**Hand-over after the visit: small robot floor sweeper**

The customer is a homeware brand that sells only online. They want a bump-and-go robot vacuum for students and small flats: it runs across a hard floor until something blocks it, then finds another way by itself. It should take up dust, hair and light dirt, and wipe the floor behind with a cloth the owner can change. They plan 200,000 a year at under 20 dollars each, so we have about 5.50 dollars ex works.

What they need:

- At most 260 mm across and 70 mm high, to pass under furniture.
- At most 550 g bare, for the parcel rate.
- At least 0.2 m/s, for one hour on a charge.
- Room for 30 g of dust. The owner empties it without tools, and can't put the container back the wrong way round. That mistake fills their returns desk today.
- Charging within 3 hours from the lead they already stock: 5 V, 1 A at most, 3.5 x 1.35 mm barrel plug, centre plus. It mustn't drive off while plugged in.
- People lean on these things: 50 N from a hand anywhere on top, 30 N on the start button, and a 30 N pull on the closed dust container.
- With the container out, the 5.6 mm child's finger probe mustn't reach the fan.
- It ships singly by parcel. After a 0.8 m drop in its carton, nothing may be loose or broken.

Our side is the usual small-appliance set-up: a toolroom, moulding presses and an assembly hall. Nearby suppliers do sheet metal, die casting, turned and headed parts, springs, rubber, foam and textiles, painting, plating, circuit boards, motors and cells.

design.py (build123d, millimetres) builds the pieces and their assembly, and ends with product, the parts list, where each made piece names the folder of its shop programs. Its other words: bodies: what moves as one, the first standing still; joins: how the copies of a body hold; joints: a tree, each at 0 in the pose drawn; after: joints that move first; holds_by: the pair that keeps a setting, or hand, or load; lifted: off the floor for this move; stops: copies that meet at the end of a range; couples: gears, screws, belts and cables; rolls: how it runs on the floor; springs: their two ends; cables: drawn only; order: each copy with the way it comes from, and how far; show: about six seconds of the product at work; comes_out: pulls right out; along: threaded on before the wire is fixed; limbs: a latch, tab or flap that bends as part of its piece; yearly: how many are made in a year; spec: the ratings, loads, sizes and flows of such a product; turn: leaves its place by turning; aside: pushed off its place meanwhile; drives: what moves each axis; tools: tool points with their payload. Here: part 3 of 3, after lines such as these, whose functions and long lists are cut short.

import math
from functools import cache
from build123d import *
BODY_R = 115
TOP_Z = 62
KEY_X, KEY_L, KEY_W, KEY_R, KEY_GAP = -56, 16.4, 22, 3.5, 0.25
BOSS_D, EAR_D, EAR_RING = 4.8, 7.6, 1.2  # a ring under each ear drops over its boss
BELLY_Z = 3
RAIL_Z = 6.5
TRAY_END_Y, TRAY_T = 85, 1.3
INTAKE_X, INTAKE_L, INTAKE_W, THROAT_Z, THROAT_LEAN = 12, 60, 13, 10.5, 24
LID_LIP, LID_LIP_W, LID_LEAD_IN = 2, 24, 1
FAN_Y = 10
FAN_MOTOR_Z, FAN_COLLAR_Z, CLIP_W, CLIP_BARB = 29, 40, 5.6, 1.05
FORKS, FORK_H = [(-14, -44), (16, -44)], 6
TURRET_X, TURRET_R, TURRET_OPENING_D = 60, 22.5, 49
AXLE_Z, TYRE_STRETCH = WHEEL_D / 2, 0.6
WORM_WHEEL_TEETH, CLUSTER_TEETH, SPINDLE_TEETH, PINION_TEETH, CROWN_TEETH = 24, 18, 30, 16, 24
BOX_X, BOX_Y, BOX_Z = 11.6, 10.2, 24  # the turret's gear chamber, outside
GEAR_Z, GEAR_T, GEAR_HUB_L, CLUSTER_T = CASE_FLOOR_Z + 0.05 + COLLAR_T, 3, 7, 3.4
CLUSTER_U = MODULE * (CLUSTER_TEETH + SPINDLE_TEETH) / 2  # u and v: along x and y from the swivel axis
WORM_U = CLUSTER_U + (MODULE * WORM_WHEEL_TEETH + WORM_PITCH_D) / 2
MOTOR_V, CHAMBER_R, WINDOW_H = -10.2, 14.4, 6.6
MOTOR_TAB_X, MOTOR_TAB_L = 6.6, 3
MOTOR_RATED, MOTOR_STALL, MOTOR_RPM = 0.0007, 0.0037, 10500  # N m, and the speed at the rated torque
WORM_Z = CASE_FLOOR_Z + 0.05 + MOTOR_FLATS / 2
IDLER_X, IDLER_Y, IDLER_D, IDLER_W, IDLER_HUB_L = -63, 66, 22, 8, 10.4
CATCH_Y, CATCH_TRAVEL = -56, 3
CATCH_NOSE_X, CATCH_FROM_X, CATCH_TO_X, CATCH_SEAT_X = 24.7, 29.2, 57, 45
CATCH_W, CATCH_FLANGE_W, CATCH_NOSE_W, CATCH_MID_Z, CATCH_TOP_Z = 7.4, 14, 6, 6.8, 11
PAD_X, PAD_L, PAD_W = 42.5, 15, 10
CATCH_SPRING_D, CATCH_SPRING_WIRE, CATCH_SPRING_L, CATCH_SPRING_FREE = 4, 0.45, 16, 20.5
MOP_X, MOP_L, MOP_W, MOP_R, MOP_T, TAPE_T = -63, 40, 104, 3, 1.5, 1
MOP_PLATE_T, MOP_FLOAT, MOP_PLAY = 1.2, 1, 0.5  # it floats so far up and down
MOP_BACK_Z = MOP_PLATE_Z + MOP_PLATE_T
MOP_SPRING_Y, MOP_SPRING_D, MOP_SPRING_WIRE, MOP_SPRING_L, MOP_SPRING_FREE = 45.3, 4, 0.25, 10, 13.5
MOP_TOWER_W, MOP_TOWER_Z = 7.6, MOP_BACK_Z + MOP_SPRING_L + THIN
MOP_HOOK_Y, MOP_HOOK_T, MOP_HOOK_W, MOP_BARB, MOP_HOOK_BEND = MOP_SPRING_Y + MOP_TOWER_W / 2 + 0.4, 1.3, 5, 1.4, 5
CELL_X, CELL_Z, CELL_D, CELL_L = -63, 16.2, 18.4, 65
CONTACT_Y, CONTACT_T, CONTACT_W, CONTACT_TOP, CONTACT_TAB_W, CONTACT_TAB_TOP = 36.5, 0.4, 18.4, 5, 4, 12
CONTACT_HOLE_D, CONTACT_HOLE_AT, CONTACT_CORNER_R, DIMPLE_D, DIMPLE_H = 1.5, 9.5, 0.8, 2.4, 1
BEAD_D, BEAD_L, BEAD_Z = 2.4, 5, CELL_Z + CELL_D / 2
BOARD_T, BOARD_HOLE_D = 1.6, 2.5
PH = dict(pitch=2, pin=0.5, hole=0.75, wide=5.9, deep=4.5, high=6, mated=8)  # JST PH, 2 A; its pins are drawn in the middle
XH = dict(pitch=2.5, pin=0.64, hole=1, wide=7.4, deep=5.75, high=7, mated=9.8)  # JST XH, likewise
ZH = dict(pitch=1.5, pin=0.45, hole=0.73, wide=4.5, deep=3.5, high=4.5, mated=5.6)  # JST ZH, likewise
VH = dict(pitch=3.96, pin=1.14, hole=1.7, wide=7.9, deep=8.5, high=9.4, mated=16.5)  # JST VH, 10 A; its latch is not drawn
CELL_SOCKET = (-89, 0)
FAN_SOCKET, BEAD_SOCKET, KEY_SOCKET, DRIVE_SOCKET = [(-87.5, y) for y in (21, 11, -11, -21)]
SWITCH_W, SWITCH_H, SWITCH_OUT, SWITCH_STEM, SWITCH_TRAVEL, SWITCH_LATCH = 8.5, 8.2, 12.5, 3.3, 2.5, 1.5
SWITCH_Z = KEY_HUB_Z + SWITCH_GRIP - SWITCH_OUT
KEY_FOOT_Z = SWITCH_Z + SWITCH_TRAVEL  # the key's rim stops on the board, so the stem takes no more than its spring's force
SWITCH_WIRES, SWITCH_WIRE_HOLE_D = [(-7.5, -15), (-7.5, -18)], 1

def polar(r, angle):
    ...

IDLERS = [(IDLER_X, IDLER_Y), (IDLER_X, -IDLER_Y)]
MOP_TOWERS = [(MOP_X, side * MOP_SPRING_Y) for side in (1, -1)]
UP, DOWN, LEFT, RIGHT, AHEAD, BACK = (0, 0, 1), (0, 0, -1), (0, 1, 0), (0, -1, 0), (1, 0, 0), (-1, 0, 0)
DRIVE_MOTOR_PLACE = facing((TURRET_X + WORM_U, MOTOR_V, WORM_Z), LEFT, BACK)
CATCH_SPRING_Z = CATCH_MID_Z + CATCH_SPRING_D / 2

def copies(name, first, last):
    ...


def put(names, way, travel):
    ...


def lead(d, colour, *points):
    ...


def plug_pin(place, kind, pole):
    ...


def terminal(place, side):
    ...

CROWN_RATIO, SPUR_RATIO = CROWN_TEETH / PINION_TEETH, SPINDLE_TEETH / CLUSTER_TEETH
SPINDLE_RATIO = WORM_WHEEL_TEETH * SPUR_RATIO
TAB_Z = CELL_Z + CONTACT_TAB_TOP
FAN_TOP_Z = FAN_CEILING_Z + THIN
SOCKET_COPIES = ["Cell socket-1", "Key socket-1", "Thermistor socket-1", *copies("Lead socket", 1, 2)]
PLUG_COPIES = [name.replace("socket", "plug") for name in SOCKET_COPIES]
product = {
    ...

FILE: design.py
    "joints": [
        {"name": "spindle", "type": "hinge", "on": "frame", "moves": "spindle", "at": [TURRET_X, 0, GEAR_Z], "axis": UP},
        # The turret's neck runs on the spindle, so the friction that the tyres' thrust makes there helps to swing it; only the weight rubs on the case's sleeve.
        # Blocked, with 2.4 N at the tyres, 22 N mm through the pinion and 3 in the neck swing it against 2 at the sleeve. Rolling free it feels 3 N mm, and the tyres hold 15.
        {"name": "swivel", "type": "hinge", "on": "spindle", "moves": "turret", "at": [TURRET_X, 0, BOX_Z + 4], "axis": UP},
        {"name": "wheels", "type": "hinge", "on": "turret", "moves": "axle", "at": [TURRET_X, 0, AXLE_Z], "axis": LEFT},
        {"name": "cluster", "type": "hinge", "on": "frame", "moves": "cluster", "at": [TURRET_X + CLUSTER_U, 0, GEAR_Z], "axis": UP},
        {"name": "drive motor", "type": "hinge", "on": "frame", "moves": "worm", "at": [TURRET_X + WORM_U, MOTOR_V, WORM_Z], "axis": LEFT},
        {"name": "fan", "type": "hinge", "on": "frame", "moves": "impeller", "at": [0, FAN_Y, FAN_MOTOR_Z], "axis": UP},
        {"name": "left idler", "type": "hinge", "on": "frame", "moves": "left idler", "at": [*IDLERS[0], IDLER_D / 2], "axis": LEFT},
        {"name": "right idler", "type": "hinge", "on": "frame", "moves": "right idler", "at": [*IDLERS[1], IDLER_D / 2], "axis": LEFT},
        {"name": "start", "type": "slide", "on": "frame", "moves": "key", "at": [KEY_X, 0, KEY_FOOT_Z], "axis": DOWN, "range": [0, SWITCH_TRAVEL], "holds_by": ["Switch stem-1", "Switch body-1"]},
        {"name": "catch", "type": "slide", "on": "frame", "moves": "catch", "at": [PAD_X, CATCH_Y, CATCH_MID_Z], "axis": AHEAD, "range": [0, CATCH_TRAVEL]},
        {"name": "tray", "type": "slide", "on": "frame", "moves": "tray", "at": [0, 0, RAIL_Z], "axis": RIGHT, "range": [0, BODY_R + TRAY_END_Y + LID_LIP], "comes_out": True, "after": {"catch": CATCH_TRAVEL}},
        {"name": "mop", "type": "slide", "on": "frame", "moves": "mop", "at": [MOP_X, 0, MOP_BACK_Z], "axis": UP, "range": [-MOP_FLOAT, MOP_FLOAT], "lifted": True},
    ],
    "stops": [
        {"joint": "start", "at": 0, "between": ["Switch stem-1", "Switch body-1"]},
        {"joint": "start", "at": SWITCH_TRAVEL, "between": ["Start key-1", "Switch board-1"]},
        {"joint": "catch", "at": 0, "between": ["Tray catch-1", "Base-1"]},
        {"joint": "catch", "at": CATCH_TRAVEL, "between": ["Tray catch-1", "Base-1"]},
        {"joint": "tray", "at": 0, "between": ["Tray-1", "Base-1"]},
        {"joint": "mop", "at": MOP_FLOAT, "between": ["Mop plate-1", "Base-1"]},
        {"joint": "mop", "at": -MOP_FLOAT, "between": ["left mop hook", "Base-1"]},
    ],
    "couples": [
        {"follows": "cluster", "drive": "drive motor", "ratio": -1 / WORM_WHEEL_TEETH, "between": ["Cluster gear-1", "Worm-1"]},
        {"follows": "spindle", "drive": "cluster", "ratio": -1 / SPUR_RATIO, "between": ["Spindle gear-1", "Cluster gear-1"]},
        {"follows": "wheels", "drive": "swivel", "ratio": 1 / CROWN_RATIO, "between": ["Crown gear-1", "Pinion-1"]},
    ],
    "limbs": [{"name": f"{name} mop hook", "of": "Mop plate-1", "at": [MOP_X, side * (MOP_HOOK_Y + MOP_HOOK_T / 2), MOP_BACK_Z + 0.3], "axis": [-side, 0, 0], "range": [0, MOP_HOOK_BEND],
               "box": [[MOP_X + end * MOP_HOOK_W, side * MOP_HOOK_Y + end * 2, z] for end, z in ((-1, MOP_BACK_Z + 0.3), (1, MOP_TOWER_Z + 4))]} for name, side in (("left", 1), ("right", -1))],
    "springs": [
        {"copy": "Catch spring-1", "from": ["catch", [CATCH_SEAT_X, CATCH_Y, CATCH_SPRING_Z]], "to": ["frame", [CATCH_SEAT_X + CATCH_SPRING_L, CATCH_Y, CATCH_SPRING_Z]]},
        *[{"copy": f"Mop spring-{k}", "from": ["mop", [x, y, MOP_BACK_Z]], "to": ["frame", [x, y, MOP_BACK_Z + MOP_SPRING_L]]} for k, (x, y) in enumerate(MOP_TOWERS, 1)],
    ],
    "rolls": {"along": AHEAD, "wheels": [["wheels", "Tyre-1"], ["wheels", "Tyre-2"], ["left idler", "Idler-1"], ["right idler", "Idler-2"]], "driven_by": "wheels"},
    # One motor turns the spindle: it rolls the wheels while they can roll, and swings the turret when they are held.
    # From motor to wheels the ratio is 60 to 1: 175 rpm, 0.23 m/s on the floor, and 17 mN m with the greased worm at 50%.
    # The fan takes 0.55 mN m at 9800 rpm, and draws 1.45 L/s at 180 Pa: 4.3 m/s in the throat, for dust, hair and light dirt.
    "drives": [
        {"joint": "drive motor", "by": ["Motor can-2", "Motor shaft-2"], "rated": MOTOR_RATED, "peak": MOTOR_STALL, "speed": 6 * MOTOR_RPM},
        {"joint": "fan", "by": ["Motor can-1", "Motor shaft-1"], "rated": MOTOR_RATED, "peak": MOTOR_STALL, "speed": 6 * MOTOR_RPM},
    ],
    "tools": [{"on": "Tray-1", "at": [INTAKE_X, 0, BELLY_Z], "payload_kg": 0.03}],
    # Rails: VIN, 5 V 0.6 A from the USB lead at J1 to the TP4056 charger; the suppressor D4 trips the 1 A resettable fuse F4 on a reversed or higher supply.
    #   BAT, 3.7 V from the cell at BT1 (VH, 22 AWG), 0.8 A running and 3.1 A at the start on a full cell, behind the protector (from 5 A, and under 2.8 V).
    #   VM, BAT through the 2 A resettable fuse F1 and the transistor Q3.
    # Fan motor: VM through F2 at J3 (PH, 26 AWG), 0.41 A, 0.48 on a full cell. Drive motor: VM through F3 at J4 (PH, 26 AWG), 0.36 A, 0.8 for a second at a wall.
    #   F2 and F3 hold 0.5 A and trip at 1 A; a stalled motor draws 1.1 A at the least (hot, at 3.3 V).
    #   A comparator turns Q3 off when either motor draws over 0.7 A for 3 s, and keeps it off until START is switched off and on again.
    # START latches Q3 on through J5 (XH, 28 AWG); pressed again it cuts both motors, and is the only stop by hand.
    #   It returns through the switch contact of J1, so the motors stand while the charging plug is in.
    # Thermistor: the charger's TEMP input at J6 (ZH, 30 AWG). There are no brakes or encoders.
    "cables": [
        lead(1.5, "red", plug_pin(CELL_SOCKET, VH, 0), ((-84, 8, 37), (1, 1.5, 0)), ((-70, 29, 36), (1, 1.4, -0.2)), ((CELL_X, CONTACT_Y + 0.2, TAB_Z), DOWN)),
        lead(1.5, "black", plug_pin(CELL_SOCKET, VH, 1), ((-84, -8, 37), (1, -1.5, 0)), ((-70, -29, 36), (1, -1.4, -0.2)), ((CELL_X, -CONTACT_Y - 0.2, TAB_Z), DOWN)),
        lead(1.1, "red", plug_pin(FAN_SOCKET, PH, 0), ((-80, 25, 30), (1, 0.2, 0.2)), ((-45, 27, 35), (1, 0, 0.4)), ((-16, 17, 55.5), (1, -0.1, 0.2)), ((-1, FAN_Y + MOTOR_TAB_X, 56), AHEAD)),
        lead(1.1, "black", plug_pin(FAN_SOCKET, PH, 1), ((-80, 22.5, 30), (1, 0.2, 0.2)), ((-45, 24, 34), (1, 0, 0.4)), ((-16, 6, 56), (1, -0.5, 0.2)), ((-1, FAN_Y - MOTOR_TAB_X, 56), AHEAD)),
        *[lead(1.1, colour, plug_pin(DRIVE_SOCKET, PH, pole), ((-80, -22.5 - 2 * pole, 30), (1, -0.2, 0.2)), ((-45, -30 - 2 * pole, 33), (1, -0.5, 0.1)),
               *[((x, y + 0.6 - 1.2 * pole, FAN_TOP_Z + 2), AHEAD) for x, y in FORKS], ((62, -47 - 2 * pole, WORM_Z), AHEAD),
               ((TURRET_X + WORM_U - 8 + 13 * pole, -45 - 1.5 * pole, WORM_Z + 2 * pole), (1, 0.5, 0)), (terminal(DRIVE_MOTOR_PLACE, 1 - 2 * pole), LEFT)) for pole, colour in enumerate(("red", "black"))],
        # The START lead lies in a loop, long enough to set the shell down beside the base and pull its plug.
        *[lead(0.9, colour, plug_pin(KEY_SOCKET, XH, pole), ((-91, -15 - 2 * pole, 38), (-0.2, -0.6, 1)), ((-90 - 1.5 * pole, -27, 48), (0.4, -1, 0.1)), ((-78 - 1.5 * pole, -55, 49), (0.5, -1, 0)),
               ((-52, -76 - 1.5 * pole, 48), AHEAD), ((-34 + 1.5 * pole, -55, 46), LEFT), ((-50 + 1.5 * pole, -36, 43), (-0.6, 1, -0.5)), ((-59.5 + 1.5 * pole, y - 7, 35), (-0.5, 1, 0)),
               ((KEY_X + x, y, SWITCH_Z - BOARD_T), UP)) for pole, (colour, (x, y)) in enumerate(zip(("yellow", "white"), SWITCH_WIRES))],
        *[lead(0.6, "black", plug_pin(BEAD_SOCKET, ZH, pole), ((-80, 13 - 1.5 * pole, 30), AHEAD), ((-67, 4.5 - 1.5 * pole, 35.5), (1, -1, 0)), ((CELL_X, 0.5 - pole, BEAD_Z + BEAD_L), DOWN)) for pole in (0, 1)],
    ],
    "order": [
        *[{"group": f"wheel {k}", "steps": [{"put": [f"Drive wheel-{k}"]}, put(f"Tyre-{k}", way, 10)]} for k, way in ((1, LEFT), (2, RIGHT))],
        {"group": "axle", "steps": [{"put": ["Axle-1"]}, put("Crown gear-1", LEFT, 20), put("@wheel 1", LEFT, 12), put("@wheel 2", RIGHT, 12)]},
        {"group": "spindle", "steps": [{"put": ["Spindle-1"]}, put("Spindle gear-1", UP, 20)]},
        {"group": "drive motor", "steps": [{"put": ["Motor can-2", "Motor shaft-2"]}, put("Worm-1", LEFT, 12), put("Capacitor-2", RIGHT, 8)]},
        # As they go in, worm, teeth, journals and the sleeve's end get 0.4 g of PTFE-thickened synthetic grease for plastics, NLGI 2
        {"group": "drive unit", "steps": [
            {"put": ["Gear case-1"]}, put("@spindle", UP, 35), put("Turret-1", DOWN, 35),
            put("Pinion-1", DOWN, 25),  # pressed to its shoulder while an anvil can still reach the spindle's upper end
            put("@axle", DOWN, 30), put("Turret cap-1", DOWN, 25), put("Pin-3", UP, 20), put("Cluster gear-1", UP, 20),
            put("@drive motor", UP, 20), put("Gear case lid-1", UP, 15), put(copies("Screw", 19, 22), UP, 15)]},
        {"group": "fan motor", "steps": [{"put": ["Motor can-1", "Motor shaft-1"]}, put("Capacitor-1", UP, 8)]},
        {"group": "fan", "steps": [{"put": ["Fan cover-1"]}, put("@fan motor", UP, 25), put("Impeller-1", DOWN, 15)]},
        *[{"group": f"idler {k}", "steps": [{"put": [f"Idler-{k}"]}, put(f"Pin-{k}", LEFT, 18)]} for k in (1, 2)],
        {"group": "catch", "steps": [{"put": ["Tray catch-1"]}, put("Catch spring-1", UP, 8)]},
        {"group": "minus contact", "steps": [{"put": ["Cell contact-2"]}, put("Cell spring-1", LEFT, 8)]},
        {"group": "main board", "steps": [{"put": ["Main board-1"]}, put(["Jack body-1", "Jack metal-1"], DOWN, 8), put(SOCKET_COPIES, UP, 8)]},
        {"group": "strap", "steps": [{"put": ["Cell strap-1"]}, put("Thermistor-1", UP, 8)]},
        {"group": "switch", "steps": [{"put": ["Switch board-1"]}, put(["Switch body-1", "Switch stem-1"], UP, 8), put("Start key-1", UP, 8)]},
        {"group": "shell", "steps": [{"put": ["Shell-1"]}, put("Chevron-1", UP, 8), put("@switch", DOWN, 62), put(copies("Screw", 30, 31), DOWN, 50)]},
        {"group": "tray lid", "steps": [{"put": ["Tray lid-1"]}, put("Filter-1", DOWN, 12)]},
        {"group": "tray", "steps": [{"put": ["Tray-1"]}, put("@tray lid", UP, 12)]},
        {"group": "mop", "steps": [{"put": ["Mop plate-1"]}, put("Mop tape-1", DOWN, 5), put("Mop tape-2", DOWN, 5), put("Mop cloth-1", DOWN, 5), put(copies("Mop spring", 1, 2), UP, 20)]},
        {"group": "channel", "steps": [{"put": ["Tray channel-1"]}, put("Inlet seal-1", DOWN, 16)]},
        {"put": ["Base-1"]},
        put(["@idler 1", "@idler 2"], UP, 40), put(copies("Idler cover", 1, 2), UP, 30), put(copies("Screw", 1, 4), UP, 30),
        put("@catch", UP, 35),
        # The catch's spring lies free in its trough. The cover comes down behind it, draws it in under its roof, and drops onto its bosses
        {"put": ["Catch cover-1"], "path": [[0, 0, EAR_RING + 0.1], [CATCH_SPRING_FREE - CATCH_SPRING_L + 0.5, 0, 0], [0, 0, 30]]},
        put(copies("Screw", 5, 6), UP, 30),
        put(["Cell contact-1", "@minus contact"], UP, 35),
        put("@channel", UP, 35), put(copies("Screw", 7, 12), UP, 25),
        put("Outlet screen-1", UP, 20), put("@fan", UP, 25), put(copies("Screw", 13, 18), UP, 25),
        put("@drive unit", UP, 45), put(copies("Screw", 23, 25), UP, 45),
        put("@main board", UP, 35), put(copies("Screw", 26, 27), UP, 35),
        # The cell goes in minus end first, tilted, pushes its spring back, and is swung down
        {"put": ["Cell-1"], "turn": {"at": [CELL_X, CONTACT_Y - DIMPLE_H - CELL_L, CELL_Z - DIMPLE_D], "axis": AHEAD, "angle": 20}, "path": [[0, *polar(6, 20)], [0, 0, 35]]},
        put("@strap", UP, 25), put(copies("Screw", 28, 29), UP, 30),
        put(PLUG_COPIES, UP, 20),
        put("@shell", UP, 65), put(copies("Shell screw", 1, 7), DOWN, 50),
        {**put("@tray", RIGHT, BODY_R + TRAY_END_Y + 6), "aside": {"Tray catch-1": [CATCH_TRAVEL, 0, 0]}},
        put("@mop", DOWN, 20),
    ],
    "show": [
        {"move": {"start": SWITCH_TRAVEL}, "seconds": 0.3},
        {"move": {"start": SWITCH_LATCH}, "seconds": 0.2},
        {"move": {"drive motor": -2880 * SPINDLE_RATIO, "swivel": 2880, "fan": 3600}, "seconds": 1.8, "steady": True},
        {"move": {"drive motor": -3240 * SPINDLE_RATIO, "fan": 6000}, "seconds": 1.2, "steady": True},
        {"move": {"drive motor": -4680 * SPINDLE_RATIO, "swivel": 4320, "fan": 7920}, "seconds": 0.9, "steady": True},
        {"move": {"start": SWITCH_TRAVEL}, "seconds": 0.2},
        {"move": {"start": 0, "catch": CATCH_TRAVEL}, "seconds": 0.3},
        {"move": {"tray": 120}, "seconds": 1},
    ],
    "spec": {
        "size": [2 * BODY_R, 2 * BODY_R, TOP_Z],
        "grams": 480,
        "volts": 3.7,
        "watts": 2.9,
        "run_hours": 1,
        "loads": [
            {"on": "Shell-1", "newtons": 50, "way": DOWN},  # a hand on the dome
            {"on": "Start key-1", "newtons": 30, "way": DOWN},
            {"on": "Tray-1", "newtons": 30, "way": RIGHT},  # pulled against its catch
        ],
        "flows": [{"of": "air", "in": [INTAKE_X, 0, BELLY_Z + 1], "out": [0, -BODY_R + 1, 25]}],
    },
}
